**Kick-off: crop-spraying drone, 70 litres**

Contractors who spray orchards, paddies and steep plots can't get a tractor in when the ground is wet. They want a battery-powered spraying drone that comes on a pickup and is flown by a crew of two.

**Work**
- Carry 70 litres (70 kg), filled by hose in two minutes.
- Spray 35 l/min in all, over a swath of up to 8 m. Droplet size must be adjustable in flight.
- Show the liquid left to within 2 litres.
- Hover fully loaded for 5 minutes with a fifth of the charge left. Full thrust must be at least 1.5 times the take-off weight.

**Size and handling**
- Take-off mass at most 150 kg; at most 50 kg without battery and liquid, for a two-person lift.
- Ready to fly within a 4 m square.
- One person folds it without tools to 1.5 × 1.25 m, at most 1.1 m high.
- No rotor may start on an arm that isn't locked.
- Stand on a 15° slope with a full tank.

**Surroundings**
- Pesticide, fertiliser, dust, rain and washing down, at 0 to 45 °C.

**Must fit**
- The battery pack that our field chargers already serve: 52 V, 41 Ah, 14.7 kg, body 155 × 320 × 245 mm. It is swapped by hand.

**Business**
- 20,000 a year. The factory cost aim is US$5,000 without the battery.
- We build powered farm machinery. We have no certified aluminium welders, and the line works with hand tools and jigs, so no joint may depend on skilled fitting.

The designer's answer:

## What 70 litres asks of the rotors

I budget 56 kg for the machine with its battery, but size every load for 130 kg at take-off. That is 1,280 N, or 320 N a rotor with four rotors.

A 1,575 mm rotor sweeps 1.95 m². Ideal hover power is 320^1.5 / √(2 × 1.2 × 1.95) = 2.65 kW. At a figure of merit of 0.7 the shaft needs 3.8 kW, which at 1,900 rpm is 19 N m. The motor is rated for 21 N m, with 34 N m for seconds. At its limit of 2,500 rpm thrust rises by (2,500/1,900)² = 1.73, to 554 N. That is the load case for the structure.

## Layout in a 4 m square

| Question | Chosen | Alternative, and why it loses |
|---|---|---|
| Rotors | Four | Six touching rotors in a ring are 1.33 m across and sweep 8.4 m², little more than the 7.8 m² of four at 1,575 mm, for half as many motors and controllers again. Eight in stacked pairs double them |
| Frame | Two box beams bolted and bonded to two castings | A welded tube frame needs welders we don't have |
| Arms | Aluminium tube, 55 × 2 mm | Carbon tube of that size saves about 1.3 kg over four arms, but the cost aim rules it out |
| Arm lock | Toggle lever | A threaded collar collects grit and has no definite locked position to sense |
| Spray | Spinning discs | A pressure nozzle ties droplet size to flow |
| Liquid left | Three load cells | A level gauge is misled when the machine tilts |

I stop at 1,575 mm because of folding. A blade reaches 742 mm from its pivot, so it lies back along the 792 mm front arm and ends short of the hinge. Nearly 80 mm remains between the front and rear rotors.

## A tank that empties in flight

The battery stands ahead of the tank. About the rotors' centre, the liquid gives 70 × 60 = 4,200 kg mm aft and the battery 14.7 × 273 = 4,013 kg mm forward. Full, they nearly cancel. With the tank empty the battery alone shifts the balance by 4,013/60 = 67 mm, which the rotors trim out.

The tank's lower part hangs between the beams and its wider shoulder rests above them on three feet, each on a load cell. The beams are 30 × 60 × 2 mm. A rear rotor at full thrust bends its beam by 554 N × 0.85 m = 470 N m at the tank's feet. Even if all of that reached the 14 mm cable hole, stress would be about 120 MPa; 6061-T6 yields near 275. The notch at the hole's edge roughly doubles that, and fatigue isn't in the sum; both must be worked out for the drilled beams and arms before release.

## Arms that fold past each other

All four hinge pins lean 8.5° forward, so the front arms fold over the rear ones. The rear pair folds first, by 125°, and the front pair by 112°. Padded cradles on the beams hold them.

- **Tube:** 554 N × 0.747 m = 414 N m at the mouth of the rear arm's socket. Over 4,260 mm³ that is 97 MPa.
- **Hinge:** two bushes 58 mm apart carry 554 × 0.857 / 0.058 = 8.2 kN each if the stop takes nothing. That is 85 MPa on 12 × 8 mm, and 72 MPa shear in the 12 mm pin. With each load at the middle of its bush and cheek, the pin bends by 6.4 kN × 8 mm = 51 N m, or about 300 MPa; annealed 304, as drawn, yields near 205. The pin must become a hardened stainless steel such as 17-4PH; then the joint gets a proof test.
- **Latch:** the rear rotors' cant presses their arms onto the stops. The front rotors' 4° cant pushes toward folding, and a rotor braked at full thrust adds its torque: 554 × sin 4° × 0.792 + 34 = 65 N m about the pin. The link sits 74 mm out and carries 0.9 kN of that; I allow 1.5 kN, preload included.

The lever shuts 4° past dead centre, so a folding load presses it home, and a hook holds it there. A proximity switch sees a peg in the lever; without that signal the controller won't start the rotor.

## Rotor, motor and blade

Direct drive avoids a gearbox in dust and spray. The bell turns on two 6004 bearings 34 mm apart.

The blades are glass-filled nylon, moulded in two shots so that 14 mm of thickness doesn't sink. Carbon would be lighter but dearer. A blade of about 0.46 kg pulls 10 kN at 2,500 rpm; over about 310 mm² at its neck that is 32 MPa. The notch at the eye, fatigue, and creep of damp nylon at 45 °C still have to be worked out, then proved in a spin test. The tip rises 35 mm, so the centrifugal pull works against the bending from lift.

## From tank to droplets

Liquid runs through a sump and strainer to two pumps, then a two-channel meter, then a tee on each side beam that feeds two discs. Magnets drive each impeller through a closed cup, so there is no shaft seal for pesticide to attack.

One small motor, rated at 0.18 N m, serves all four atomizers and both pumps. The discs are 82 mm across and reach 16,000 rpm. At 35 l/min each disc takes 0.146 kg/s, and 0.18 / (0.146 × 0.041²) = 733 rad/s, or 7,000 rpm. At full speed a disc handles at most about 3.8 l/min. The finest droplets therefore cost flow.

## Current, heat and cables

Hover takes 16.7 kW / 52 V = 321 A, and I allow 24 A more for the six small motors. The battery connector is rated at 500 A. Uncapped, full thrust would draw about 790 A against its 800 A for ten seconds, which is hardly a margin. The flight module therefore caps the total at 700 A and brings it back to 500 A within ten seconds. 1.5 times the weight needs only 790 × (1.5 / 1.73)^1.5 = 638 A; 700 A gives 1.73 × (700 / 790)^(2/3) = 1.6 times.

Each controller sits on its arm under a finned lid in the downwash. Two 16 mm² leads and a signal cable run inside the tube and wrap round a 30 mm roller on the hinge pin when the arm folds. Rear cables continue inside the side beams. Hoses are 13 × 10 mm from the pumps and 10 × 8 mm to the discs.

## How the pieces are made at 20,000 a year

| Pieces | Material | Process, and what it asks |
|---|---|---|
| End frames, arm roots, motor mounts, bells | Aluminium A380 | Die casting; draft, then machined seats or tapped holes |
| Side beams, arms, crossbars | Aluminium 6061-T6 | Sawn stock, jig-drilled |
| Skids | Aluminium 6061-T6 | Bent tube, one radius |
| Battery tray, pump bracket | Aluminium 5052-H32 | Stamped and bent |
| Blade clamps | Aluminium 6061-T6 | Forged and milled |
| Blades, stalks, cradles | PA6-GF30 | Injection moulding |
| Tank | HDPE | Blow moulding; parted on its middle plane |
| Sump, pump housings | PP-GF30 | Injection moulding |
| Nose covers | PC-ABS | Injection moulding |
| Latch links | Stainless 303 | Turned from hexagon bar |
| Motor shafts | 42CrMo4 | Headed, hardened, ground |

Bought in: battery, motor stators and magnets, bearings, radars, cameras, load cells, valves, flow meter and connectors.

## Building and servicing it

1. Bolt and bond beams and end frames; add cradles and load cells.
2. Fit the landing gear, power board, battery rails and lower nose.
3. Pin on the finished arms and set their latches.
4. Lower in the tank with pumps and meter attached; bolt its feet.
5. Close the nose, slide in the battery, fit the blades last.

An atomizer unplugs inside its stalk. The sump strainer comes out behind one cap.

## Check against the brief

- **70 litres:** met; the tank holds roughly 80 inside its 3 mm walls. **Two-minute fill:** not shown; 35 l/min through the strainer's slots needs about 20 mm of head, but the tank's air must leave through them too. The strainer needs air holes high in its wall, which aren't in the model yet, and then a filling test.
- **35 l/min, 8 m swath:** to be tested.
- **Droplet size:** to be tested; disc speed adjusts it in flight, but only up to about 7,000 rpm at full flow.
- **Liquid left within 2 litres:** to be tested.
- **Hover:** 41 Ah × 0.8 / 345 A = 5.7 min; met by calculation, to be flown.
- **Thrust:** 1.6 times weight by calculation, under the cap of 700 A; to be tested.
- **Mass:** met, at 130 kg of 150 and about 45 kg of 50 bare. The parts come to about 60 kg with battery, 4 kg over my budget, because of aluminium arms and solid nylon blades.
- **Spread:** met, about 3.5 m of 4. **Folded:** met, about 1.17 × 1.1 m of 1.5 × 1.25 and 965 mm high of 1,100, without tools.
- **Unlocked arm:** not met; the switch reads the lever, not the arm; a broken link would go unseen. Before the rotor starts, the controller must also sense that the link holds the arm. A switch at the stop isn't enough, because a loose arm can rest there. Still to be worked out are a spring that pushes a freed arm off its stop, even against the arm's weight on a slope, and the place of a switch that sees it move.
- **15° slope:** met; the liquid's centre is at most 560 mm up and the rotors stand higher, so I take 600 mm for the whole; over a half track of 272 mm it tips at about 24°.
- **Pesticide, fertiliser, dust, rain, washing, 0 to 45 °C:** to be tested. The nose has no gasket; it relies on coated boards, sealed plugs and a drained splash wall.
- **Battery:** met for the body, 320 mm wide between rails 321 mm apart; it slides down rails and a plunger locks it. The pack's ribs, socket and CAN contacts are my assumption and must be checked against a real pack.
- **No skilled fitting:** met for the frame, which is drilled in jigs, bolted and bonded; setting the latches is to be tested on the line.
- **US$5,000:** not costed; the parts list must be priced before release. Stock beams and arms, moulded blades and the shared small motor serve it.
- **Open risk:** with four rotors, losing one brings the machine down. The flight module keeps it inside a mapped field, at most 15 m above the ground and no faster than 10 m/s, and within 0.1 s of the loss brakes the other three rotors with 34 N m. Each has about 0.14 kg m², so from 262 rad/s it stands still after at most 0.14 × 262 / 34 = 1.1 s. Thrust falls with the square of the speed, so the braking counts as a third of that, 0.36 s of full thrust. In all they can add 3 × 554 / 60 × 0.46 = 12.7 m/s to an empty machine. It flies farthest if that pushes it up at about 45°: 10 + 9 = 19 m/s level and 9 m/s upward. The fall then takes (9 + √(9² + 2 × 9.81 × 15)) / 9.81 = 2.9 s, so it lands within 19 × 2.9 = 55 m. Everyone, crew included, stays 80 m clear of that field during flight, which leaves room for a climb or for ground that drops away. The crew starts the rotors from there and walks up only when they stand still.

The model that follows doesn't yet have the sensing of the arm, the hardened hinge pins or the strainer's air holes. They hold up the release: no drone goes to a customer until they are built in and tested, and until the current cap, the field limits and the stop after a lost rotor have been tested too.

design.py (build123d, millimetres) builds the pieces and their assembly, and ends with product, the parts list, where each made piece names the folder of its shop programs. Its other words: bodies: what moves as one, the first standing still; joins: how the copies of a body hold; joints: a tree, each at 0 in the pose drawn; stops: copies that meet at the end of a range; loops: pins that close a linkage; order: each copy with the way it comes from, and how far; show: about six seconds of the product at work; limbs: a latch, tab or flap that bends as part of its piece; carries: the load of its use; yearly: how many are made in a year; spec: the ratings, loads, sizes and flows of such a product; drives: what moves each axis; tools: tool points with their payload; balances: it walks, flies, swims or balances; harnesses: wires and cables with their ends, holds and runs, cut to length. Part 1 of 5:

FILE: design.py
"""Crop-spraying quadcopter of 70 litres with four atomizers. The nose points to -x, its left side is -y."""

import functools
from collections import defaultdict, namedtuple
from math import acos, atan2, cos, degrees, hypot, radians, sin, tan

from build123d import *


CUT, KEEP = Mode.SUBTRACT, Mode.INTERSECT
UP, DOWN = (0, 0, 1), (0, 0, -1)
SIDES = (1, -1)
DRAFT, LOW_DRAFT, FORGE_DRAFT = 1.5, 0.6, 5
SHUT_OFF, COVE, RIB_COVE = 3, 1.25, 0.6  # Mouldings: the lean where steel shuts on steel; inside radii between walls, and at ribs and bosses
BEARING_PRESS, SHAFT_PRESS = 0.012, 0.006  # Bearing seats M7 and k5
PITCH = {3: 0.5, 4: 0.7, 5: 0.8, 6: 1, 8: 1.25}  # ISO 261 coarse
CLEAR = {3: 3.4, 4: 4.5, 5: 5.5, 6: 6.6, 8: 9}  # ISO 273 medium
# A hole. thread: its tapped length; fine: its pitch, if not coarse; sunk: the diameter of its countersink.
Drilled = namedtuple("Drilled", "at along d depth thread reamed fine sunk", defaults=(0, False, 0, 0))

# End frames and arms. out: the way the end faces along x; face, height: its inner face and its pins; rise: the lean of
# its forks; sweep, reach, roll, fold: its arms; depth, tall, mid: its channel, and the channel's middle above the pins.
End = namedtuple("End", "name out face height rise sweep reach roll fold depth tall mid")
FRONT = End("Front", -1, -376, 635, -0.5, 30.5, 792, -4, 112, 70, 81, 12)
REAR = End("Rear", 1, 222, 452, 2.6, 43, 857, 7.5, 125, 36, 58, -22)
PIN_Y, PIN_IN, PIN_D, PIN_THREAD, PIN_BUSH, GUIDE_D, SHIM_T = 275, 16, 12, (8, 14), (12, 14, 8), 30, 0.9
FRAME_LEAN = 8.5  # All four pins lean forward, so that the folded arms pass each other.
FORK_GAP, FORK_OUT, FORK_LONG, FORK_STOCK = 68.1, 80, 115, 0.55
LAND, LAND_CUTTER, LATCH_GAP, LATCH_LAND, LATCH_RUN = 32, 16, 69.4, 9, 44
FRAME_WEB, FRAME_FLANGE, FRAME_WAIST, WEB_END = 3, 4.5, 125, 229
TONGUE_LONG, TONGUE_T, TONGUE_STOCK, TONGUE_CHAMFER, TONGUE_WEB, GUSSET = 68, 5, 0.9, 1.3, 6, (14, 30)
BEAM_Y, BEAM_W, BEAM_H, BEAM_WALL, BEAM_SLOPE, BEAM_FRONT_Z = 205, 30, 60, 2, 17.5, FRONT.height
BEAM_BOLTS = [(deep, up) for deep in (10, 58) for up in (-20, 20)]  # From the end frame's face, and from the beam's middle
SPACER_D, SPACER_WALL, RIVET_NUT_D, RIVET_NUT_HEAD, RIVET_NUT_THREAD = 10, 1.8, 6, 7, (-3, -8.5)
MITRE = BEAM_SLOPE + FRAME_LEAN
BEAM_LONG = ((REAR.face - FRONT.face) * cos(radians(FRAME_LEAN)) + (REAR.height - FRONT.height) * sin(radians(FRAME_LEAN))) / cos(radians(MITRE))

# Arm hinge and toggle latch, in the hinge's frame: x along the arm, which folds toward +y
TUBE_D, TUBE_WALL, TUBE_OFF, TUBE_PAST = 55, 2, 26, 26
ROOT_FACE, ROOT_END, ROOT_H, ROOT_PLATE, ROOT_OD, ROOT_BORE, RIVET_X = 24, 110, 66, PIN_BUSH[2], 64.4, 55.3, 75
# Shut, the lever lies LATCH_PAST degrees beyond dead centre: a folding load presses it onto its catch, whose hook keeps it there.
LATCH_Y, LATCH_LUG, LATCH_KNEE, LATCH_PAST = -72, 24, 99, 4
LUG_Y = LATCH_Y - LATCH_LUG * tan(radians(LATCH_PAST))
LEVER_LONG, LEVER_H, LEVER_TIP, LEVER_WALL, LEVER_RIM, LEVER_BACK, LEVER_FOOT = 180, 30, 22, 3.5, 9, 15.2, 162
CROSS_PIN_D, CROSS_PLAY, LUG_OUT, BUSH_D, BUSH_LONG, JOURNAL_D, JOURNAL_LONG = 12, 0.06, 21, 14, 19.5, 12, LEVER_H / 2 + 0.15
LINK_LONG, LINK_LEAN = hypot(LATCH_KNEE - LATCH_LUG, LATCH_Y - LUG_Y), degrees(atan2(LATCH_Y - LUG_Y, LATCH_KNEE - LATCH_LUG))
LINK_THREAD, LINK_HEX, LINK_D, LINK_FINE = 21, 8, 6, 0.75
KNEE_TAP = Drilled((CROSS_PIN_D / 2, 0, 0), (-1, 0, 0), LINK_D, 18, 14.5)
LUG_TAP = KNEE_TAP._replace(fine=LINK_FINE)
CATCH_W, CATCH_T, CATCH_FLOOR, HOOK_PLAY, HOOK_GRIP, HOOK_BEND = 20, 3, -LATCH_Y - TUBE_OFF - LEVER_RIM, 0.3, 2.5, 6
HOOK_ROOT, HOOK_IN, HOOK_AT = TUBE_D / 2 + 2.5, LEVER_TIP / 2 + HOOK_PLAY, CATCH_FLOOR + LEVER_RIM + LEVER_BACK + HOOK_PLAY
DETECTOR_D, DETECTOR_LONG = 10, 9
CRADLE_OUT, CRADLE_SEAT, CRADLE_LIP, CRADLE_SCREW_UP, CRADLE_SCREWS = 109, 32, 9, 72, (-9, 9)

# Landing gear. The skid's corners are (x, z), in a plane that leans in.
SKID_D, SKID_WALL, SKID_R, SKID_Y, SKID_LEAN = 28, 2, 62, 272, 8
SHOE_T, SHOE_LONG, SHOES = 3, 41, (-441, 327)
SKID_Z = SKID_D / 2 + SHOE_T
SKID_PATH = [(-439, 576), (-536.5, SKID_Z), (-400, SKID_Z), (-296, 88), (183, 88), (287, SKID_Z), (451.5, SKID_Z), (247, 398)]
SOCKET_LONG, SOCKET_OD, SOCKET_FLANGE, SOCKET_BOLT = 42, 35, 6, 22
SOCKET_SCREWS = {"Front": (-30, 0), "Rear": (-3, 26)}
BAR_D, BAR_WALL, BAR_Z, BAR_SHORT = 20, 1.5, {"Front": 364, "Rear": 229}, 19
TEE_LEG, TEE_ARM, TEE_WALL, TEE_ANGLE, TEE_BOLT, TEE_GAP, TEE_PLAY = 56, 52, 3, 7.5, 38, 0.3, 0.1
HANGER_DROP, HANGER_SCREWS, HANGER_T, HANGER_BOLT = 40, (-12, 12), 4, 11

# Motor mount and rotor, in the rotor's frame: x along the arm, z up the shaft, the origin on the tube's axis
MOUNT, MOUNT_TOP, MOUNT_BOTTOM, MOUNT_WALL, MOUNT_DECK, MOUNT_GAP = (130, 70, 16), 62, 36, 2.5, 4, 1
SADDLES, SADDLE_W, EAR_T, MOUNT_RIBS = (-45, 11), 6.4, 14, (-45, -26, -8, 11, 28, 45)
CLAMP_SCREWS = [(x, s * 40) for x in SADDLES for s in SIDES]
MOTOR_SCREWS = [(a * 24, b * 22) for a in SIDES for b in SIDES]
STALK_SCREWS = [(a * 28, b * 24) for a in SIDES for b in SIDES]
PEG_X, LEAD_X, HOSE_X = -30, -8, 42
BASE_D, BASE_H, BASE_HUB, MAIN_BEARING, BEARING_Z = 160, 50, 50, (20, 42, 12), (4, 38)  # 6004 bearings
STATOR_D, STATOR_BORE, STATOR_H, STATOR_Z, SLOTS, POLES = 155, 112, 16, 25, 36, 42
YOKE_D, YOKE_BORE, YOKE_H, MAGNET_H, AIR_GAP = 172, 167, 26, 18, 0.8
BELL_Z, BELL_D, BELL_H, TURRET_D, VENTS = 108, 180, 45, 60, 12
SHAFT_HEAD, SHAFT_LONG = (26, 4), BELL_Z + BELL_H - MOUNT_TOP - BEARING_Z[0]
SHAFT_TAP = Drilled((0, 0, 0), UP, 8, 22, 17)
HUB_SCREWS = [(a * 13, b * 13) for a in SIDES for b in SIDES]
CLAMP_H, CLAMP_BOSS, BLADE_PIVOT = 15, 48, 45
ROTOR_D, BLADE_ROOT, BLADE_EYE, SLEEVE_D, BLADE_FOLD = 1575, 16, 40, 16, 102
# A wave washer (bore, diameter, strip), 1.5 high when free, presses the two friction washers on the blade with 70 N
WASHER_T, BLADE_WAVE, WAVE_GAP = 1, (16.5, 24, 0.3), 0.8
SLEEVE_LONG = BLADE_ROOT + 2 * WASHER_T + WAVE_GAP
CLAMP_T = CLAMP_H - SLEEVE_LONG / 2
# Blade sections: along the blade, leading edge, trailing edge, thickness, pitch angle, rise
BLADE_ROWS = [(9, 17, -17, 14, 0, 0), (30, 17, -17, 13.6, 0, 0), (70, 22, -25, 13, 9, 0), (125, 33, -48, 11.8, 17, 1), (190, 40, -64, 10.6, 17, 3),
              (270, 39, -63, 9.6, 14, 6), (370, 35, -55, 8.4, 11, 11), (480, 29, -46, 7, 9, 17), (590, 23, -38, 5.4, 8, 24), (680, 16, -32, 3.8, 7, 30),
              (ROTOR_D / 2 - BLADE_PIVOT, 4, -28, 2.4, 6, 35)]
BLADE_CORE, CORE_END = (0.04, 0.85, 0.35), 630  # From and to what share of the chord, and what share of the thickness
PARKED = {"Front": 4, "Rear": 6}
ROTOR_ANGLES = {"front left": 35, "front right": 100, "rear left": 100, "rear right": 170}

# Motor controller, about its middle on the tube's axis
ESC_X, ESC_CASE, ESC_LID, ESC_TOP, ESC_WALL = -260, (164, 72, 10), (180, 80, 6), 58, 2.5
ESC_FINS, ESC_FIN_H, LID_T, SEAL_T, LID_FOAM, LID_STOP_D = 9, 11, 4, 1, 1.5, 6
ESC_LID_SCREWS, ESC_RIBS = [(a * 84, b * 34) for a in SIDES for b in SIDES], range(-60, 61, 20)
ESC_BOARD, ESC_T, ESC_BOARD_SCREWS = (154, 62), 2.4, [(x, s * 26) for x in (-72, 31.5, 72) for s in SIDES]
ESC_WAYS, SPOUT_WALL, ESC_FEET, ESC_SADDLE = [(-68, 14), (-48, 18), (-21, 24)], 1.2, (2, 48), (159, 46, 5)
FET_H, THERMAL_PAD, GAP_PAD_X, GAP_PAD_T, GAP_PAD_SHUT = 0.85, (54, 48, 3), 31.5, 1.5, 1.1  # The gap pad, free and squeezed
FET_X, FET_Y, BOARD_DROP = (9.5, 20.5), 2.5, 3.4  # The transistors lie under a step of the lid
ESC_BOARD_Z, LID_STEP = ESC_TOP + SEAL_T - BOARD_DROP, BOARD_DROP - FET_H - GAP_PAD_SHUT
GAP_PAD_NOTCHES = [(0, y) for x, y in ESC_BOARD_SCREWS if x == GAP_PAD_X]
PHASE_PITCH, PHASE_D, NOTCH_HALF, NOTCH_DEEP, SUPPLY_SOCKET, BOARD_T = 17, 8.5, 24.5, 17, (12, 24, 9), 1.6
PHASE_Z = ESC_BOARD_Z - ESC_T - PHASE_D / 2

# Small sealed motor of atomizers and pumps: z = 0 is its output face
CAN_D, CAN_H, CAN_BORE, CAN_PCD, SMALL_BEARING, SMALL_BEARING_Z = 59, 46, 46, 52, (8, 22, 7), (2, 41)  # 608 bearings
SMALL_STATOR_Z, SMALL_STATOR_H, SMALL_ROTOR_D, SMALL_SHAFT_D = 16, 18, 23.6, 11
SMALL_LEAD_Z = SMALL_STATOR_Z + SMALL_STATOR_H + 4
SMALL_WAVE, SLIDING_SEAT = (17.4, 21.6, 0.25), 0.02  # The rear bearing slides in its seat (G6), and a wave washer preloads both.
SHIELD_T, SHIELD_SPIGOT, SHIELD_SCREWS, SHIELD_LEAD = 5, 5, [(12, 12), (-12, -12)], (-12, 12)
SHAFT_OUT, FLAT_LONG, FLAT_AT, HUB_WEB = 18, 8, 3.2, 3
SMALL_TAP = Drilled((0, 0, -SHAFT_OUT), UP, 4, 12, 9)

# Atomizer
STALK, STALK_FLANGE, STALK_LONG, STALK_WALL, STALK_FLOOR = (54, 48, 16), (66, 60, 6), 149, 2.5, 3.5
SHROUD_D, SHROUD_H, SHROUD_T, SHROUD_BAND, DISC_D, DISC_Z, DISC_RIBS = 76, 24, 2.5, 12, 82, -31, 24
VALVE, VALVE_Z, VALVE_SCREWS, VALVE_LEAD = (30, 30, 44), -128, (-7.5, 7.5), 11
FEED_D, FEED_WALL, FEED_R, FEED_ANGLE, FEED_KNEE, FEED_TIP = 8, 0.8, 16, 65, -9, 29
ATOMIZER_Z = -MOUNT_BOTTOM - STALK_LONG - CAN_H - SHIELD_T
FEED_LONG = VALVE_Z - VALVE[2] / 2 + 10 - ATOMIZER_Z - FEED_KNEE

# Tank. Each facet of its right half is a point and the way it faces.
TANK_WALL, TANK_R, TANK_CROWN, CELL_H, BOSS_H, BOSS_D = 3, 20, 0.018, 12, 8, 18
FOOT_D, FOOT_H, FOOT_FLANGE, FOOT_BOLT, FOOT_TURN, PAD_D, PAD_FLOOR = 26, 17.5, (56, 2.5), 8, 40, 34, 3  # Three feet, bolted in cups
TANK_FRONT, TANK_FLOOR, TANK_KNEE, SUMP_SLOPE, TANK_TOP = -158, 150, 345, 20, 778
LEDGE_Z = BEAM_FRONT_Z + FRONT.face * tan(radians(BEAM_SLOPE)) + (BEAM_H / 2 + CELL_H + PAD_FLOOR + FOOT_H) / cos(radians(BEAM_SLOPE))
LEDGE = ((0, BEAM_Y - FOOT_D / 2 + 1.5, LEDGE_Z), (-sin(radians(BEAM_SLOPE)), TANK_CROWN, -cos(radians(BEAM_SLOPE))))
TANK_BACK, WELL_BACK = ((342, 0, 565), (1, TANK_CROWN, 0.05)), ((172, 0, 400), (1, TANK_CROWN, -0.58))
SPARE_PORTS = [(TANK_BACK, 55, 697), (WELL_BACK, -65, 221)]
SHOULDER_FACETS = [LEDGE, ((0, 258, 0), (0, 1, 0)), ((0, 258, 603), (-0.29, 1, -1)), ((0, 0, TANK_TOP), (0, TANK_CROWN, 1)), ((0, 258, 744), (0.06, 1, 1)),
                   TANK_BACK, ((256, 258, 560), (1, 0.66, 0.05)), ((342, 0, 562), (0.7, TANK_CROWN, -0.8)), ((256, 258, 538), (0.7, 0.36, -0.8)),
                   ((333, 0, 755), (0.7, TANK_CROWN, 1)), ((-188, 0, 0), (-1, TANK_CROWN, 0)), ((-102, 258, 0), (-1, 0.8, 0)),
                   ((-188, 0, 680), (-0.7, TANK_CROWN, 1)),
                   ((-45, 258, 660), (-1, 0.9, 0.45))]
WELL_FACETS = [((0, 0, LEDGE_Z + 45), (0.3, 0, 1)), ((0, 172, 0), (0, 1, 0)), ((TANK_FRONT, 0, 0), (-1, TANK_CROWN, 0)), ((172, 0, 0), (1, TANK_CROWN, 0)),
               ((TANK_FRONT, 0, TANK_KNEE), (-cos(radians(SUMP_SLOPE)), TANK_CROWN, -sin(radians(SUMP_SLOPE)))), WELL_BACK,
               ((0, 172, 310), (0, 1, -0.42)), ((0, 0, TANK_FLOOR), (0, TANK_CROWN, -1))]
PANEL, PANEL_DEEP = [(2, 618), (228, 566), (228, 690), (2, 690)], 12
Closure = namedtuple("Closure", "d pitch depth play height grips")  # a neck with its moulded thread, and its cap
FILLER, DRAIN, THREAD_FLANK = Closure(154, 8, 3.2, 0.7, 28.5, 16), Closure(36, 5, 1.8, 0.3, 15.5, 8), 15
NECK_X, NECK_D, NECK_TOP, CAP_WALL = 176, FILLER.d, 818, 3
VENT_D, CAP_VENT, STRAINER_D, STRAINER_T = 12, (-52, 0), 140, 2  # The strainer passes a blown neck whose wall is up to 7 thick
CAP_FOAM, CAP_FOAM_SHUT, SUMP_SEAL, SUMP_SEAL_SHUT = 3, 2.1, 2, 1.7  # Gaskets, free and squeezed
CAP_GASKET = (STRAINER_D - 1.3, NECK_D + 0.6)
CELL_D, CELL_ALONG, CELL_LEAD_ALONG, CELL_SCREWS, PEDESTAL_W = 29, 370, 308, (-23, 23), 70
OUTLET_DOWN, OUTLET_D, GROMMET_LONG, GAUGE_DOWN, PUMP_OUT, PUMP_Y = 170, 28, 12, 112, 46, 84
METER, METER_Z, METER_SCREWS = (28, 60, 76), 412, (-48, 48)
BRACKET_T, BRACKET_W, BRACKET_BOSS, BRACKET_HOLE, BRACKET_SLOT = 2, 46, 60, 28, 10
BRACKET_HALF = PUMP_Y + CAN_H + SHIELD_T + BRACKET_T
BRACKET_OFF = BOSS_H - TANK_CROWN * BRACKET_BOSS

# Pump and sump
CUP_H, CUP_D, CUP_WALL, PUMP_FLANGE, FLANGE_T = 29, 44, 2, 62, 3.5
CHAMBER_D, CHAMBER_H, VOLUTE_WALL, INLET_D, INLET_LONG, PORT_D, PORT_Z = 37, 15, 2.5, 20, 14, 11, 9
COUPLING, IMPELLER_D, VANES, SPINDLE_D, SPINDLE_LONG, SPINDLE_BOSS = (10, 30, 4), 34, 6, 3, 16, 3.5
SUMP_D, SUMP_FRONT, SUMP_BACK, SPIGOT_D, MESH_D = DRAIN.d, 34, 22, 22, 24
# Gland of the O-ring 19.5 x 2 at each pump's inlet, with the length and angle of its lead-in (ISO 3601-2); a collar on the pump keeps the ring behind that.
GLAND_D, GLAND_DEEP, GLAND_LEAD, GLAND_COLLAR = 23.2, 5.2, (2.2, 18), 2.6
SUMP_GASKET = (MESH_D - 0.6, SUMP_D + 0.4)
PUMP_FLOAT = 0.7  # Each pump slides this far into the sump, to go in between the bracket's ears.
SUMP_SIDE = PUMP_Y - CUP_H - CHAMBER_H - VOLUTE_WALL - PUMP_FLOAT
MAIN_HOSE, ARM_HOSE, UNION, HOSE_TEE_ALONG, HOSE_CLIP_ALONG, TIE_ALONG = (13, 10), (10, 8), 11, 222, 380, 490

# Nose. A row is a height and the right half of the outline there.
NOSE_WALL, NOSE_RIM, NOSE_FLOOR, NOSE_TOP, NOSE_BACK, NOSE_EAVE = 2.5, 615, 600, 755, -480, 694
NOSE_ROWS = [(NOSE_RIM, [(-596, 66), (-514, 228), (-380, 228)]), (688, [(-593, 56), (-510, 222), (-382, 222)]),
             (NOSE_TOP, [(-572, 50), (-480, 208), (-390, 208)])]
BELLY, BELLY_END, BELLY_HALF, BELLY_RIM = [(-470, NOSE_FLOOR + 1), (-446, 510), (-300, 452)], (-285, 444), 170, 575
COVER_SCREWS = [(-556, s * 48) for s in SIDES] + [(-494, s * 150) for s in SIDES]
SHELL_SCREWS = [(x, s * 112) for x in (-390, -432) for s in SIDES]
WELL_TOP, SHELL_GATE, ROOF_RIBS = 738, (-306, 449), (38, 62, 100)
HATCH, HATCH_T = [(78, NOSE_RIM), (80, 684, 20), (98, 722, 14), (136, 722, 14), (157, 695, 20), (160, NOSE_RIM)], 0.8  # (y, z)
KEEL, BELLY_VENTS = [(-457, 555), (-455, 500, 20), (-398, 477, 8), (-384, 486), (-384, 555)], [(-340, y) for y in range(-150, 151, 20)]
SPLASH_X, SPLASH_TOP, SPLASH_DRAINS = -368, 555, (-120, 120)  # A wall keeps spray off the boards
RADAR_X, RADAR_D, RADAR_TOP, COLLAR_D, COLLAR_H, EAR_Y, EAR_H = -507, 110, 965, 122, 52, 78, 24
RADAR_SCREWS = [(a * 26, b * 26) for a in SIDES for b in SIDES]
RTK_X, RTK_Y, RTK_D, RTK_H = -447, 185, 42, 62
TAIL_RADAR, TAIL_RADAR_SWING, CAMERA, WHIP_LONG = (104, 160, 74), 20, (54, 72, 52), 85
TAIL_SCREWS, TAIL_T = (-90, 90), 2.5

# Battery and electronics
BATTERY, BATTERY_X, BATTERY_Z = (155, 320, 245), -273, 500
TRAY_T, TRAY_X, TRAY_W, TRAY_TOP, TRAY_DRAIN, TRAY_DRAINS = 2, -250, 84, 625, 40, [(0, y) for y in (-105, -35, 35, 105)]
RAIL_LONG, RAIL_W, RAIL_LIFT, RAIL_SCREWS, RIB_TOP = 172, 34, 5, (580, 612), 160
PLUNGER_D, PLUNGER_STROKE, PLUNGER_THREAD, PLUNGER_BODY = 6, 8, 10, 12
PLUNGER_UP = RIB_TOP - RAIL_LIFT + PLUNGER_D / 2 + 1
INLET, INLET_POSTS, INLET_SCREWS, POST_LAND = (110, 56, 22), [(a * 13, b * 16) for a in SIDES for b in SIDES], (-42, 42), 21
POWER_BOARD, POWER_T, POWER_IN, POWER_SCREWS = (220, 66), 2.6, 16, [(a * 104, b * 27) for a in SIDES for b in SIDES]
SIGNAL_BOARD, SIGNAL_AT, SIGNAL_SCREWS = (210, 60), (-512, 0, 612), [(a * 100, b * 25) for a in SIDES for b in SIDES]
SPRAY_BOARD, SPRAY_AT, SPRAY_SCREWS = (140, 66), (-408, 0, 532), [(a * 65, b * 28) for a in SIDES for b in SIDES]
BOARD_PROPS = [(s * 28, 0) for s in SIDES]  # Posts under both boards take the push of a plug.
MODULE, MODULE_SCREWS, MODULE_Y, MODULE_IN, MODULE_COAX = (74, 46, 18), (-43, 43), 56, 42, 24
SMA_JACK = (6.35, 8)  # IEC 61169-15, 1/4-36 thread
TWIN_CLAMP, CLAMP_X, CLAMP_IN = (14, 12, 10), 142, 17  # bore, half the pitch and half the height; its post

# Places on bought parts
RIVET_GRIP, LEAD_BLOCK, LEAD_Z, VALVE_SEAT, METER_PORT, TAIL_DRIVE, HOSE_TEE, CLIP_R = 6.4, 71, 5, -13, 19, 34, (13, 14), 6.5
BARB_SEAT, TEE_SEAT = 3, 10
RADAR_LUGS = [(x, TAIL_RADAR[2] - HANGER_DROP) for x in HANGER_SCREWS]

# Amps at the drives' rated torque. A rotor takes 78 A in loaded hover, and 190 A for seconds at its peak.
VOLTS, ROTOR_AMPS, PHASE_AMPS, SMALL_AMPS, SMALL_PHASE_AMPS, FLIGHT_AMPS, AUX_AMPS = 52, 92, 117, 4, 5, 1.4, 2.6

# Sockets of the boards: series, place, and the nets from pin 1 on. All in the nose are sealed, and those of one size have one order of pins
CAN, AUX_CAN, PHASES = ["CANH", "CANL", "GND"], ["AUX_CANH", "AUX_CANL", "GND"], ["U", "V", "W"]
AVIONICS = ["+12V", "GND", "AUX_12V", "GND", *AUX_CAN[:2]]
ESC_SUPPLY, ESC_SUPPLY_D, PHASE_X, PHASE_LANDS = [(ESC_WAYS[2][0], s * 5.2) for s in SIDES], 5.8, 63, ["J5", "J6", "J7"]
ESC_SOCKETS = {"J3": ("GH", ESC_WAYS[0][0], 3.3, CAN), "J8": ("GH", ESC_WAYS[0][0], -3.3, ["OUT_12V", "GND", "LATCH", None]),
               "J4": ("Micro-Fit", ESC_WAYS[1][0], 0, ["DISC_U", "DISC_V", "DISC_W", "OUT_12V", "VALVE", None])}
STUD_X, STUD_W, STUD_H, STUD_LONG, LUG_T, STUD_ROWS = 66, 13, 4, 11, 1.6, [(24.5, "VBAT"), (7, "GND"), (-24.5, "VBAT"), (-7, "GND")]
STUD_PIN_D, STUD_PINS = 1.5, [(2.54 * (i - 2), 2.54 * (j - 2)) for i in range(5) for j in range(5)]
POWER_SOCKETS = {"J2": ("Deutsch", -38, -8, AVIONICS), "J3": ("Deutsch", 38, -8, ["VPUMP", "GND"]),
                 **{f"J{13 - 2 * s + k}": ("Stud", s * STUD_X, y, [net]) for s in SIDES for k, (y, net) in enumerate(STUD_ROWS)}}
SIGNAL_SOCKETS = {
    "J1": ("Deutsch", 12, -18, AVIONICS), "J2": ("JWPF", -14, -20, AUX_CAN),
    "J3": ("JWPF", -40, -19, ["+12V", "GND", *CAN[:2], "EYE1_P", "EYE1_N", "EYE2_P", "EYE2_N"]),
    "J4": ("JWPF", 40, -19, ["RADIO_12V", "GND", *CAN[:2], "VIDEO_P", "VIDEO_N", None, None]),
    "J5": ("JWPF", 10, 20, ["NOSE_12V", "GND", *AUX_CAN[:2]]), "J6": ("JWPF", -56, 20, ["TAIL_12V", "GND", *AUX_CAN[:2]]),
    "J7": ("JWPF", -10, 20, ["CAMERA_12V", "GND", "VIDEO_P", "VIDEO_N"]),
    **{f"J{7 + k}": ("JWPF", x, 20, [f"EYE{k}_12V", "GND", f"EYE{k}_P", f"EYE{k}_N"]) for k, x in enumerate((30, -30), 1)},
    **{f"J{10 + k}": ("JWPF", x, -20, CAN) for k, x in enumerate((66, -66, -84, 84), 1)},
    **{f"J{30 + k}": ("JWPF", x, 19, ["EXCITE", "GND", f"CELL{k}_P", f"CELL{k}_N", None, None]) for k, x in enumerate((80, -80, 60), 1)},
}
UNIT_AMPS = {"J3": 0.7, "J4": 0.6, "J5": 1.2, "J6": 0.6, "J7": 0.6, "J8": 0.1, "J9": 0.1}
SPRAY_SOCKETS = {"J1": ("Deutsch", -24, 22, ["VBAT", "GND"]), "J2": ("JWPF", -2, 26, AUX_CAN),
                 **{f"J{2 + k}": ("Deutsch", x, -22, [*(f"PUMP{k}_{phase}" for phase in PHASES), None]) for k, x in enumerate((42, -42), 1)},
                 "J5": ("JWPF", 12, -26, ["+12V", "GND", "FLOW1", "FLOW2"]), "J6": ("JWPF", -12, -26, ["+12V", "GND", "EMPTY", None])}


# ---------------------------------------------------------------- sketches and features


def ring(radius, count, start=0):
    """Places on a circle."""
    return [(radius * cos(radians(start + k * 360 / count)), radius * sin(radians(start + k * 360 / count))) for k in range(count)]


def lean(height, draft=DRAFT):
    """How far a drafted wall leans over that height."""
    return abs(height) * tan(radians(draft))


def outline(points, inset=0):
    """A polygon through (x, y) or (x, y, corner radius)."""
    corners = [tuple(p[:2]) for p in points]
    area = sum(a[0] * b[1] - a[1] * b[0] for a, b in zip(corners, corners[1:] + corners[:1]))
    with BuildSketch() as sketch:
        Polygon(*(corners if area > 0 else corners[::-1]), align=None)
        for x, y, radius in (p for p in points if len(p) > 2):
            fillet(sketch.vertices().sort_by_distance((x, y, 0))[0], radius)
        if inset:
            offset(amount=-inset, kind=Kind.INTERSECTION)
    return sketch.sketch


def slab(width, height, radius=0, spots=((0, 0),), inset=0):
    """Rectangles with round corners."""
    with BuildSketch() as sketch:
        with Locations(*spots):
            if radius:
                RectangleRounded(width - 2 * inset, height - 2 * inset, radius - inset)
            else:
                Rectangle(width - 2 * inset, height - 2 * inset)
    return sketch.sketch


def pad(sketch, start, end, draft=DRAFT, mode=Mode.ADD, on=Plane.XY):
    """Extrudes the sketch from one level to another; it narrows on the way."""
    for face in sketch.faces():
        prism = extrude(face, amount=abs(end - start), taper=draft, mode=Mode.PRIVATE).solid()
        add(on.offset(start).location * (prism if end > start else prism.mirror(Plane.XY)), mode=mode)


def post(d, start, end, spots=((0, 0),), draft=DRAFT, mode=Mode.ADD, on=Plane.XY):
    """Round bosses or cored holes, d across at the start."""
    places = [on.location * Location((x, y, start), (0 if end > start else 180, 0, 0)) for x, y in spots]
    stand = (Align.CENTER, Align.CENTER, Align.MIN)
    with Locations(*places):
        if draft:
            Cone(d / 2, d / 2 - lean(end - start, draft), abs(end - start), align=stand, mode=mode)
        else:
            Cylinder(d / 2, abs(end - start), align=stand, mode=mode)


def turned(profile, mode=Mode.ADD, on=Plane.XY):
    """Revolves a profile of (radius, height) about the plane's normal."""
    revolve(on.location * Plane.XZ.location * outline(profile), Axis(on.origin, on.z_dir), mode=mode)


def edges_at(part, z):
    """The edges that lie on that level."""
    return part.edges().filter_by(lambda edge: all(abs((edge @ k).Z - z) < 1e-3 for k in (0, 0.3, 1)))


def cove(part, radius=COVE, *where):
    """Rounds the inside corners that the last feature made; where: an axis, and from and to along it."""
    corners = part.edges(Select.NEW)
    fillet(corners.filter_by_position(*where) if where else corners, radius)


def hollow(sketch, start, end, draft=DRAFT):
    """Cores out a pocket whose floor is rounded into its walls."""
    with BuildPart(mode=Mode.PRIVATE) as core:
        pad(sketch, start, end, draft)
        fillet(edges_at(core, end), COVE)
    add(core.part, mode=CUT)


def tap_drill(hole):
    return round(hole.d - (hole.fine or PITCH[hole.d]), 1)


def drill(holes):
    """Drilled, reamed and tapped holes, each with the drill's point at its depth."""
    tools = []
    for hole in holes:
        r = (tap_drill(hole) if hole.thread else hole.d) / 2
        mouth = [(hole.d / 2, -1), (hole.d / 2, hole.thread), (r, hole.thread)] if hole.thread else [(r, -1)]
        if hole.sunk:
            mouth = [(hole.sunk / 2 + 1, -1), (r, hole.sunk / 2 - r)]
        profile = outline([(0, -1), *mouth, (r, hole.depth - 0.6 * r), (0, hole.depth)])
        tools.append(Plane(hole.at, z_dir=hole.along).location * revolve(Plane.XZ * profile, Axis.Z, mode=Mode.PRIVATE).solid())
    add(tools, mode=CUT)


def moulded_thread(closure, root, crest, start, turns, on=Plane.XY, mode=Mode.ADD):
    """A right-hand trapezoid thread between two radii."""
    def half(radius):
        return closure.pitch / 5 - lean(1, THREAD_FLANK) * (radius - (closure.d + closure.depth) / 2) * (1 if crest > root else -1)

    section = Plane.XZ * outline([(root, start - half(root)), (crest, start - half(crest)), (crest, start + half(crest)), (root, start + half(root))])
    path = Edge.make_helix(closure.pitch, turns * closure.pitch, root, center=(0, 0, start))
    add(on.location * sweep(section, path, is_frenet=True, mode=Mode.PRIVATE).solid(), mode=mode)


def spot(place, x=0, y=0, z=0):
    """A point of a frame, seen from outside it."""
    return (place * Location((x, y, z))).position


def way(place, x=0, y=0, z=0):
    """A direction of a frame, seen from outside it."""
    return (spot(place, x, y, z) - place.position).normalized()


def at(x=0, y=0, z=0, rx=0, ry=0, rz=0):
    return Location((x, y, z), (rx, ry, rz))


def bush(bore, d, length, lead=0):
    """A ring or sleeve that stands on z = 0."""
    with BuildPart() as part:
        with BuildSketch():
            Circle(d / 2)
            Circle(bore / 2, mode=CUT)
        extrude(amount=length)
        if lead:
            chamfer(part.edges().filter_by(GeomType.CIRCLE).group_by(SortBy.RADIUS)[-1], lead)
    return part.part


def bare_board(size, screws, holes=(), t=BOARD_T):
    with BuildPart() as part:
        with BuildSketch():
            RectangleRounded(*size, 3)
            with Locations(*screws):
                Circle(1.6, mode=CUT)
            for x, y, d in holes:
                with Locations((x, y)):
                    Circle(d / 2, mode=CUT)
        extrude(amount=t)
    return part.part


def bent_tube(corners, radius, d, wall):
    """Sweeps a tube along corners in the XZ plane."""
    with BuildLine() as path:
        FilletPolyline(*[(x, 0, z) for x, z in corners], radius=radius)
    (x0, z0), (x1, z1) = corners[:2]
    with BuildSketch(Plane((x0, 0, z0), x_dir=(0, 1, 0), z_dir=(x1 - x0, 0, z1 - z0))) as section:
        Circle(d / 2)
        Circle(d / 2 - wall, mode=CUT)
    sweep(section.sketch, path.wire())


def channel(half, height, t):
    """The section of a U bent from sheet, open upward, with inside radii of one thickness."""
    return outline([(-half, height), (-half, 0, 2 * t), (half, 0, 2 * t), (half, height), (half - t, height), (half - t, t, t), (t - half, t, t),
                    (t - half, height)])


# ---------------------------------------------------------------- frames of reference


def end_place(end):
    """An end frame: x across, y up, z away from the tank."""
    return at(end.face, 0, end.height, ry=-FRAME_LEAN) * Plane((0, 0, 0), x_dir=(0, end.out, 0), z_dir=(end.out, 0, 0)).location


def fork_place(end, side=1):
    """A fork in its end frame: the origin in the inner face, level with the pin's middle, y up the pin."""
    return at(side * PIN_Y, rz=side * end.rise)


def hinge_place(end, side):
    """A hinge in its end frame: x along the spread arm, which folds about +z."""
    sweep_by = radians(end.sweep)
    return fork_place(end, side) * Plane((0, 0, PIN_IN), x_dir=(side * cos(sweep_by), 0, sin(sweep_by)), z_dir=(0, side, 0)).location


def rotor_place(end, side):
    """The rotor's frame in its hinge's."""
    return at(end.reach, -TUBE_OFF, rx=side * end.roll + (0 if side > 0 else 180))


def catch_place(side):
    """The lever's catch in the hinge's frame: on the tube's axis, x toward the lever, y up."""
    return Plane((LEVER_FOOT, -TUBE_OFF, 0), x_dir=(0, -1, 0), z_dir=(-side, 0, 0)).location


def toggle_angle(fold):
    """How far the link has turned on the lever when the arm is folded by that angle."""
    reach = (spot(at(rz=fold), LATCH_LUG, LUG_Y) - Vector(0, LATCH_Y)).length
    return LINK_LEAN + degrees(acos((LATCH_KNEE ** 2 + LINK_LONG ** 2 - reach ** 2) / (2 * LATCH_KNEE * LINK_LONG)))


def cheek(deep):
    """Half the width of a fork as cast, inside and outside, that far from the inner face."""
    return FORK_GAP / 2 - FORK_STOCK + lean(deep, LOW_DRAFT), FORK_OUT / 2 + FORK_STOCK - lean(deep, LOW_DRAFT)


def flange_place(end, x, deep, upper):
    """A place on the drafted outside of the channel's upper (1) or lower (-1) flange; z points away from it."""
    return at(x, end.mid + upper * (end.tall / 2 - lean(deep, LOW_DRAFT)), deep, rx=-upper * (90 - LOW_DRAFT))


def cheek_place(end, side, x, deep, upper):
    """The same on a fork's cheek."""
    return fork_place(end, side) * at(side * x, upper * cheek(deep)[1], deep, rx=-upper * (90 - LOW_DRAFT))


def latch_pivot(end, side):
    """The lever's pivot in its fork."""
    return spot(fork_place(end, side).inverse() * hinge_place(end, side), y=LATCH_Y)


def whip_place(side):
    return cheek_place(REAR, side, 10 - FORK_LONG, 22, -1)


def beam_place(side):
    """A side beam: x along it toward the tail."""
    return at(FRONT.face, side * BEAM_Y, BEAM_FRONT_Z, ry=BEAM_SLOPE)


def beam_bolts(end):
    return [((end is REAR) * BEAM_LONG - (end.out * deep + up * sin(radians(MITRE))) / cos(radians(MITRE)), up) for deep, up in BEAM_BOLTS]


def rear_cell_place():
    return beam_place(0) * at(BEAM_LONG + 1, 0, BEAM_H / 2 - TANK_CROWN * LEDGE[0][1])


def cradle_place(end, side):
    """A cradle on the outside of the beam, where the folded arm passes: x outward, y toward its screws."""
    tube = end_place(end) * hinge_place(end, side * end.out) * at(rz=end.fold) * at(y=-TUBE_OFF)
    foot, along = side * (BEAM_Y + BEAM_W / 2), way(tube, 1)
    seat = tube.position + along * ((foot + side * CRADLE_OUT - tube.position.Y) / along.Y)
    return Plane((seat.X, foot, seat.Z), x_dir=(0, side, 0), z_dir=way(end_place(end), z=side)).location


def skid_place(side):
    return at(0, side * SKID_Y, SKID_Z, rx=side * SKID_LEAN)


def skid_corners():
    return [(x, (z - SKID_Z) / cos(radians(SKID_LEAN))) for x, z in SKID_PATH]


def leg_place(end):
    """The top of a leg in its skid: z up the tube, y square to the skid."""
    (x0, z0), (x1, z1) = skid_corners()[:2] if end is FRONT else skid_corners()[:-3:-1]
    return at(x0, 0, z0, ry=degrees(atan2(x0 - x1, z0 - z1)))


def tee_down(end):
    """From the top of a leg to its crossbar."""
    leg = skid_place(1) * leg_place(end)
    return (leg.position.Z - BAR_Z[end.name]) / way(leg, z=1).Z


def bar_place(end):
    """A crossbar: z along it, x along its tee bolts; and its half length."""
    leg = skid_place(1) * leg_place(end)
    node, up = spot(leg, z=-tee_down(end)), way(leg, z=1)
    return Plane((node.X, 0, node.Z), x_dir=(-up.Z, 0, up.X), z_dir=(0, 1, 0)).location, node.Y - BAR_SHORT


def tee_place(end, side):
    """A tee: x along the crossbar toward the middle, y upward."""
    bar, half = bar_place(end)
    return bar * at(z=side * (half + BAR_SHORT), ry=side * 90)


def hanger_place(end):
    """The middle between two hangers on their crossbar, and half their distance."""
    tilt = degrees(atan2(way(bar_place(end)[0], y=1).X, way(bar_place(end)[0], y=1).Z))
    return (at(rz=-tilt), CAMERA[1] / 2) if end is FRONT else (at(rz=-tilt - TAIL_RADAR_SWING), TAIL_RADAR[1] / 2)


def socket_seat(end, side):
    """Where the leg's axis meets the lower cheek; z points down, y away from the tank."""
    leg = skid_place(side) * leg_place(end)
    face = Plane(end_place(end) * cheek_place(end, side * end.out, 0, 0, -1))
    along = way(leg, z=1)
    return Plane(leg.position + along * ((face.origin - leg.position).dot(face.z_dir) / along.dot(face.z_dir)), face.x_dir, face.z_dir).location


def socket_screws(end):
    return [(s * 24, y) for s in SIDES for y in SOCKET_SCREWS[end.name]]


def slope_place(down):
    """A place on the tank's sloping front: x into the tank, z up the slope."""
    return at(TANK_FRONT, 0, TANK_KNEE, ry=-SUMP_SLOPE) * at(z=-down)


def sump_place():
    return slope_place(OUTLET_DOWN) * at(-PUMP_OUT)


def drain_cap_place():
    """The sump's cap, on the sump."""
    return at(-SUMP_FRONT - SUMP_SEAL_SHUT, ry=-90) * at(rz=90)


def spare_ports():
    """The plugged ports in the tank's back, z outward."""
    walls = [(Plane(point, z_dir=(a, b * y / abs(y), c)), Axis((0, y, z), (1, 0, 0))) for (point, (a, b, c)), y, z in SPARE_PORTS]
    return [Plane(wall.intersect(line), z_dir=wall.z_dir).location for wall, line in walls]


def filler_place():
    """The underside of the strainer's flange."""
    return at(NECK_X, 0, NECK_TOP + CAP_FOAM_SHUT)


def filler_cap_place():
    return at(NECK_X, 0, NECK_TOP + STRAINER_T + 2 * CAP_FOAM_SHUT)


def pump_place(side):
    """A pump's motor face: z outward, y along its outlet."""
    return sump_place() * Plane((0, side * PUMP_Y, 0), x_dir=(-side, 0, 0), z_dir=(0, side, 0)).location


def pump_motor_place(side):
    """Both motors are turned so that their leads lie away from the tank."""
    return pump_place(side) * at(rz=90 + side * 90)


def bracket_place():
    """The pump bracket: z away from the tank."""
    return slope_place(OUTLET_DOWN) * at(-BRACKET_OFF, ry=-90)


# ---------------------------------------------------------------- frame


def frame_band(end, fork_half, channel_half, past):
    """The end frame seen along the machine: a level channel with a leaning fork at each end."""
    def edge(upper):
        right = [(FRAME_WAIST, end.mid + upper * channel_half)] + [tuple(spot(fork_place(end), x, upper * fork_half))[:2] for x in (-FORK_LONG, past)]
        return [(-x, y) for x, y in right[::-1]] + right
    return edge(1) + edge(-1)[::-1]


def tongue_y(end):
    """The middle of the beam where it meets the end frame, above the pins."""
    return spot(end_place(end).inverse() * beam_place(0), 0 if end is FRONT else BEAM_LONG).Y


def tongue_outline(end):
    """A tongue seen from the side: its root spans both cheeks of the fork, and it follows the sloping beam."""
    root, tip, half = spot(fork_place(end), BEAM_Y - PIN_Y).Y, tongue_y(end) + end.out * lean(TONGUE_LONG, MITRE), BEAM_H / 2 / cos(radians(MITRE))
    edge = FORK_OUT / 2 - 0.2
    return [(root - end.out * edge, 0), (root - end.out * (edge - 0.2), -8, 12), (tip - end.out * half, -TONGUE_LONG, 6),
            (tip + end.out * (half - 5.2), -TONGUE_LONG, 4), (tip + end.out * (half - 5), 10 - TONGUE_LONG), (root + end.out * (edge + 2.5), 0)]


@functools.cache
def frame_casting(end):
    mid, deep = end.mid, 100
    pivot = spot(hinge_place(end, 1), y=LATCH_Y)
    with BuildPart() as part:
        pad(outline(frame_band(end, cheek(0)[1], end.tall / 2, PIN_IN)), 0, deep, LOW_DRAFT)
        room = frame_band(end, cheek(0)[0], end.tall / 2 - FRAME_FLANGE, 40)
        pad(outline(room, -lean(deep + 1, LOW_DRAFT)), deep + 1, -1, LOW_DRAFT, CUT)
        # The cheeks reach out to the latch's pivot.
        plan = [(FRAME_WAIST + 12, end.depth, 10), (pivot.X - 78 if end is FRONT else pivot.X - 40, pivot.Z + 12, 10), (pivot.X + 22, pivot.Z + 12,
                14), (PIN_Y + 34, 22), (PIN_Y + 34, -1)]
        pad(outline([(-p[0], *p[1:]) for p in plan[::-1]] + plan), -90, 90, 0, KEEP, Plane.XZ)
        web = frame_band(end, FORK_GAP / 2 + 2, end.tall / 2 - 2, WEB_END - PIN_Y)
        pad(outline(web), 0, FRAME_WEB)
        # Tongues for the side beams. Behind them a thicker web and gussets lead their load into the cheeks.
        rows = [a * (BEAM_Y + b * (BEAM_W + TONGUE_T) / 2) for a in SIDES for b in SIDES]
        root = spot(fork_place(end), BEAM_Y - PIN_Y).Y
        with BuildPart() as tongues:
            pad(slab(TONGUE_T + 2 * TONGUE_STOCK, 180, spots=[(x, 0) for x in rows]), 0, -TONGUE_LONG, LOW_DRAFT)
            pad(outline(tongue_outline(end)), -250, 250, 0, KEEP, Plane.YZ)
            # No cutter gets at the edges of the overhanging side, so they are cast with a chamfer.
            overhangs = tongues.faces().filter_by(GeomType.PLANE).filter_by(lambda face: 0.05 < face.normal_at().Z < 0.9)
            chamfer(overhangs.edges().filter_by(Axis.X, reverse=True), TONGUE_CHAMFER)
        pad(slab(2 * (WEB_END - BEAM_Y) - 2, FORK_GAP + 4, spots=[(s * BEAM_Y, root) for s in SIDES]), 0, TONGUE_WEB)
        with BuildPart():
            pad(slab(TONGUE_T, FORK_GAP + 4, spots=[(x, root) for x in rows]), 0, GUSSET[1], 1)
            notch = [(root + s * (FORK_GAP / 2 - high), z) for s in SIDES for high, z in ((GUSSET[0], TONGUE_WEB - 1), (-1, GUSSET[1]))[::s]]
            pad(outline(notch), -250, 250, 0, CUT, Plane.YZ)
        pad(slab(25, 34, 8, [(s * BEAM_Y, tongue_y(end)) for s in SIDES]), TONGUE_WEB + 0.5, -0.5, mode=CUT)  # Cable windows
        if end is FRONT:
            post(8, FRAME_WEB, POWER_IN, [(x, mid + v) for x, v in POWER_SCREWS])
            post(9, FRAME_WEB, CLAMP_IN, [(s * CLAMP_X, mid) for s in SIDES])
            pad(slab(52, 56, 8, [(0, mid)]), FRAME_WEB + 0.5, -0.5, 3, CUT)
        else:
            post(9, FRAME_WEB, end.depth, [(x, mid) for x in TAIL_SCREWS], 1)
            # Pedestal of the rear load cell
            seat, foot = Plane(end_place(end).inverse() * rear_cell_place()), mid + end.tall / 2
            with BuildPart():
                pad(slab(PEDESTAL_W, 50, spots=[(0, foot + 22)]), 0, end.depth)
                split(bisect_by=seat, keep=Keep.BOTTOM)
            with BuildPart(mode=CUT):
                pad(slab(PEDESTAL_W - 8, 40, 2, [(0, foot + 18.5)]), 0, end.depth - 4, 1)
                split(bisect_by=seat.offset(-4.5), keep=Keep.BOTTOM)
    return part.part


def frame_holes(end):
    mid, inward, holes = end.mid, end_place(end).inverse(), []

    def into(place, d, depth, thread=0):
        holes.append(Drilled(place.position, way(place, z=-1), d, depth, thread))

    for side in SIDES:
        hinge = hinge_place(end, side)
        holes.append(Drilled(spot(hinge, z=41), way(hinge, z=-1), PIN_D, 88, reamed=True))
        holes.append(Drilled(spot(hinge, 0, LATCH_Y, 41), way(hinge, z=-1), 8.2, 87))
        for along, up in beam_bolts(end):
            into(inward * beam_place(side) * at(along, side * 21, up, rx=-side * 90), CLEAR[6], 46)
        for x, y in socket_screws(end):
            into(inward * socket_seat(end, side) * at(x, y), 4, 12, 9)
    if end is FRONT:
        holes += [Drilled((x, mid + y, POWER_IN), DOWN, 3, 11, 8.5) for x, y in POWER_SCREWS]
        holes += [Drilled((s * CLAMP_X, mid, CLAMP_IN), DOWN, 4, 15, 12) for s in SIDES]
        holes += [Drilled((x, mid, 0), UP, CLEAR[5], 6) for x in INLET_SCREWS]
        for well in shell_wells()[4:]:
            into(inward * at(*well, rx=180), 4, 10, 7)
        for x in (s * MODULE_Y + dx for s in SIDES for dx in MODULE_SCREWS):
            into(flange_place(end, x, MODULE_IN, 1), 3, 9, 6.5)
    else:
        holes += [Drilled((x, mid, end.depth), DOWN, 4, 12, 9) for x in TAIL_SCREWS]
        for y in CELL_SCREWS:
            into(inward * rear_cell_place() * at(y=y), 4, 11, 8)
        for side in SIDES:
            into(whip_place(side), 8, 15, 9.5)
        into(flange_place(end, 60, 19, 1), 10, 9)
    return holes


def end_frame(end):
    with BuildPart() as part:
        add(frame_casting(end))
        # Milled lands round each hinge pin and latch pivot, and both faces of each tongue
        for side in SIDES:
            with BuildSketch(Plane(fork_place(end, side))):
                with Locations(*[(side * 10, s * y) for s in SIDES for y in ((FORK_GAP - LAND_CUTTER) / 2, (FORK_OUT + LAND_CUTTER) / 2)]):
                    SlotCenterToCenter(LAND + 20, LAND_CUTTER)
            extrude(amount=LAND, mode=CUT)
            pivot = latch_pivot(end, side)
            with BuildSketch(Plane(fork_place(end, side)).offset(pivot.Z - LATCH_LAND)):
                with Locations(*[(pivot.X + side * LATCH_RUN / 2, s * (LATCH_GAP - LAND_CUTTER) / 2) for s in SIDES]):
                    SlotCenterToCenter(LATCH_RUN + 2 * LATCH_LAND, LAND_CUTTER)
            extrude(amount=30, mode=CUT)
            pad(slab(BEAM_W + 0.1, 180, spots=[(side * BEAM_Y, 0)]), 0, -TONGUE_LONG, 0, CUT)
            pad(slab(10, 180, spots=[(side * BEAM_Y + s * (BEAM_W / 2 + TONGUE_T + 5), 0) for s in SIDES]), 0, -TONGUE_LONG, 0, CUT)
        drill(frame_holes(end))
    return part.part


def make_front_frame():
    return end_frame(FRONT)


def make_rear_frame():
    return end_frame(REAR)


def beam_nuts(side):
    """The rivet nuts of a beam, z outward: for the cradles, the battery rail, the load cell, and the hose's tee and clip."""
    inward = beam_place(side).inverse()
    walls = [(spot(inward * cradle_place(end, side), 0, CRADLE_SCREW_UP, z), side) for end in (FRONT, REAR) for z in CRADLE_SCREWS]
    walls += [(spot(inward, TRAY_X, 0, z), -side) for z in RAIL_SCREWS]
    return ([at(p.X, s * BEAM_W / 2, p.Z, rx=-s * 90) for p, s in walls] + [at(CELL_ALONG + x, 0, BEAM_H / 2) for x in CELL_SCREWS]
            + [at(x, 0, -BEAM_H / 2, rx=180) for x in (HOSE_TEE_ALONG, HOSE_CLIP_ALONG)])


def beam_spacers(side):
    """Where a spacer goes in through the inner wall, so that its bolt can't crush the beam."""
    return [at(x, -side * BEAM_W / 2, z, rx=-side * 90) for end in (FRONT, REAR) for x, z in beam_bolts(end)]


def beam_holes(side):
    holes = [Drilled(p.position, way(p, z=1), d, depth) for p in beam_spacers(side) for d, depth in ((CLEAR[6], BEAM_W + 3), (SPACER_D + 0.2, 7))]
    holes += [Drilled(p.position, way(p, z=-1), RIVET_NUT_D, 6, sunk=RIVET_NUT_HEAD) for p in beam_nuts(side)]
    holes.append(Drilled((CELL_LEAD_ALONG, 0, BEAM_H / 2), DOWN, 14, 8))
    return holes + [Drilled((TIE_ALONG, s * 7, BEAM_H / 2), DOWN, 6, 6) for s in SIDES]


def side_beam(side):
    with BuildPart() as part:
        with BuildSketch(Plane.YZ.offset(-20)):
            RectangleRounded(BEAM_W, BEAM_H, BEAM_WALL + 1)
            RectangleRounded(BEAM_W - 2 * BEAM_WALL, BEAM_H - 2 * BEAM_WALL, 1, mode=CUT)
        extrude(amount=BEAM_LONG + 40)
        mitre = (cos(radians(MITRE)), 0, sin(radians(MITRE)))
        split(bisect_by=Plane((0, 0, 0), z_dir=mitre))
        split(bisect_by=Plane((BEAM_LONG, 0, 0), z_dir=mitre), keep=Keep.BOTTOM)
        drill(beam_holes(side))
    return part.part


def make_right_side_beam():
    return side_beam(1)


def make_left_side_beam():
    return side_beam(-1)


def make_beam_spacer():
    return bush(SPACER_D - 2 * SPACER_WALL, SPACER_D, BEAM_W - BEAM_WALL)


def make_tail_cover():
    mid = REAR.mid
    with BuildPart() as part:
        pad(slab(2 * FRAME_WAIST + 16, REAR.tall - 1, 6, [(0, mid)]), 0, TAIL_T, 10)
        pad(slab(2 * FRAME_WAIST - 10, 1.6, spots=[(0, mid + s * (REAR.tall / 2 - FRAME_FLANGE - 0.8)) for s in SIDES]), 0, -4)
        post(CLEAR[4], 0, TAIL_T, [(x, mid) for x in TAIL_SCREWS], 0, CUT)
    return part.part

@functools.cache
def cradle_moulding():
    seat, t, foot = CRADLE_SEAT, 3.5, CRADLE_SCREW_UP - 36
    with BuildPart() as part:
        post(2 * (seat + t), 0, 11, [(CRADLE_OUT, 0)], 1)
        post(2 * (seat + t + 4), 0, t / 2, [(CRADLE_OUT, 0)])  # This rib stiffens the jaws.
        pad(outline([(1, foot), (CRADLE_OUT - 12, -seat), (CRADLE_OUT, seat + 1), (1, foot + 44)]), 0, t / 2)
        pad(outline([(1, foot - 0.5), (CRADLE_OUT - 18, -29.5), (CRADLE_OUT - 18, -26), (1, foot + 3)]), 0, 9, 1)
        pad(outline([(1, foot + 24), (CRADLE_OUT - 20, 22), (CRADLE_OUT - 20, 25), (1, foot + 27)]), 0, 9, 1)
        pad(slab(t + 0.5, 48, spots=[(t / 2 + 0.25, foot + 22)]), 0, 16, LOW_DRAFT)
        post(2 * seat, 0, 11.5, [(CRADLE_OUT, 0)], -LOW_DRAFT, CUT)
        pad(slab(40, 90, spots=[(CRADLE_OUT + CRADLE_LIP + 20, 0)]), 12, 0, 1, CUT)
        mirror(about=Plane.XY)
    return part.part


def make_cradle_pad():
    """The folded arm is pressed in past its lips."""
    crest = TUBE_D / 2 - 0.2
    with BuildPart() as part:
        turned([(crest, 0), (CRADLE_SEAT - 0.02, 0), (CRADLE_SEAT - 0.12, 9), (crest + 1.4, 9)])
        pad(slab(40, 90, spots=[(CRADLE_LIP + 20, 0)]), 12, 0, 1, CUT)
        mirror(about=Plane.XY)
    return part.part


def cradle_holes():
    return [Drilled((0, CRADLE_SCREW_UP, z), (1, 0, 0), CLEAR[4], 7) for z in CRADLE_SCREWS]


def make_arm_cradle():
    with BuildPart() as part:
        add(cradle_moulding())
        drill(cradle_holes())
    return part.part


@functools.cache
def pad_moulding():
    """A cup on a load cell, which takes a foot of the tank; z = 0 is its floor."""
    rim = FOOT_H - FOOT_FLANGE[1] - 0.6
    with BuildPart() as part:
        post(PAD_D + 2 * lean(rim - FOOT_BOLT - 4, LOW_DRAFT), rim, -PAD_FLOOR, draft=LOW_DRAFT)
        post(FOOT_D + 0.8, rim, 0, draft=LOW_DRAFT, mode=CUT)
        post(CLEAR[5], 0, -PAD_FLOOR, draft=0, mode=CUT)
    return part.part


@functools.cache
def foot_moulding():
    """Its flange is hot-plate welded under the tank's shoulder; z = 0 is its sole."""
    r, (flange, t) = FOOT_D / 2, FOOT_FLANGE
    with BuildPart() as part:
        turned([(r - 4, 0), (r - 1.5, 0), (r - 0.3, 1.5), (r, FOOT_H - t, 0.5), (flange / 2 - lean(t, LOW_DRAFT), FOOT_H - t),
                (flange / 2, FOOT_H), (r - 3.7, FOOT_H)])
    return part.part


def foot_holes():
    return [Drilled((PAD_D / 2, 0, FOOT_BOLT), (-1, 0, 0), 5.8, PAD_D + 3)]


def cross_drilled(moulding):
    with BuildPart() as part:
        add(moulding)
        drill(foot_holes())
    return part.part


def make_weighing_pad():
    return cross_drilled(pad_moulding())


def make_tank_foot():
    return cross_drilled(foot_moulding())


def make_battery_tray():
    half = BEAM_Y - BEAM_W / 2
    with BuildPart() as part:
        pad(channel(half, TRAY_TOP - BATTERY_Z + TRAY_T, TRAY_T), -TRAY_W / 2, TRAY_W / 2, 0, on=Plane.YZ)
        fillet(part.edges().filter_by(Axis.Y).group_by(Axis.Z)[-1], 4)
        post(CLEAR[4], -half, half, [(0, z - BATTERY_Z + TRAY_T) for z in RAIL_SCREWS], 0, CUT, Plane.XZ)
        post(TRAY_DRAIN, 0, TRAY_T, TRAY_DRAINS, 0, CUT)
    return part.part


def rail_section():
    deep, half = BEAM_Y - BEAM_W / 2 - TRAY_T - BATTERY[1] / 2 - 0.5, RAIL_W / 2
    return [(-half, 0), (half, 0), (half, deep), (half - 3, deep), (half - 3, 3), (3 - half, 3), (3 - half, deep), (-half, deep)]


def rail_holes():
    return [Drilled((0, 0, z - BATTERY_Z - RAIL_LIFT), (0, 1, 0), CLEAR[4], 6) for z in RAIL_SCREWS] + [Drilled((0, 0, PLUNGER_UP), (0, 1, 0), 12.2, 8)]


def make_battery_rail():
    with BuildPart() as part:
        extrude(outline(rail_section()), amount=RAIL_LONG)
        drill(rail_holes())
    return part.part


# ---------------------------------------------------------------- landing gear


def skid_holes():
    return [Drilled(spot(leg_place(end), SKID_D / 2, 0, -down), way(leg_place(end), -1), d, SKID_D + 3)
            for end in (FRONT, REAR) for down, d in ((SOCKET_BOLT, CLEAR[5]), (tee_down(end), CLEAR[6]))]


def make_skid():
    with BuildPart() as part:
        bent_tube(skid_corners(), SKID_R, SKID_D, SKID_WALL)
        drill(skid_holes())
    return part.part


def make_skid_shoe():
    """It is sprung over the skid where this meets the ground, and bonded."""
    r, half = SKID_D / 2, SHOE_LONG / 2
    with BuildPart() as part:
        turned([(r + 0.02, 0), (SKID_Z, 0), (SKID_Z - 0.2, half - 3, 4), (r + 1.4, half), (r + 0.2, half)])
        pad(slab(20, 50, spots=[(17, 0)]), half + 1, 0, 1, CUT)
        mirror(about=Plane.XY)
    return part.part


def socket_face(end, side):
    """The flange's face in the socket's own frame, whose origin is the end of the leg."""
    return Plane((skid_place(side) * leg_place(end)).inverse() * socket_seat(end, side))


@functools.cache
def socket_casting(end, side):
    face = socket_face(end, side)
    y0, y1 = min(SOCKET_SCREWS[end.name][0] - 7, -25), max(SOCKET_SCREWS[end.name][1] + 7, 22)
    with BuildPart() as part:
        post(SOCKET_OD + 2.5, 30, -SOCKET_LONG, draft=1)
        split(bisect_by=face)
        flange = [slab(60, y1 - y0, 6, [(0, (y0 + y1) / 2)], inset) for inset in (0, 0.3)]
        loft([face * flange[0], at(z=SOCKET_FLANGE / face.z_dir.Z) * (face * flange[1])], ruled=True)
        post(SKID_D - 1, -SOCKET_LONG, 30, draft=1, mode=CUT)
    return part.part
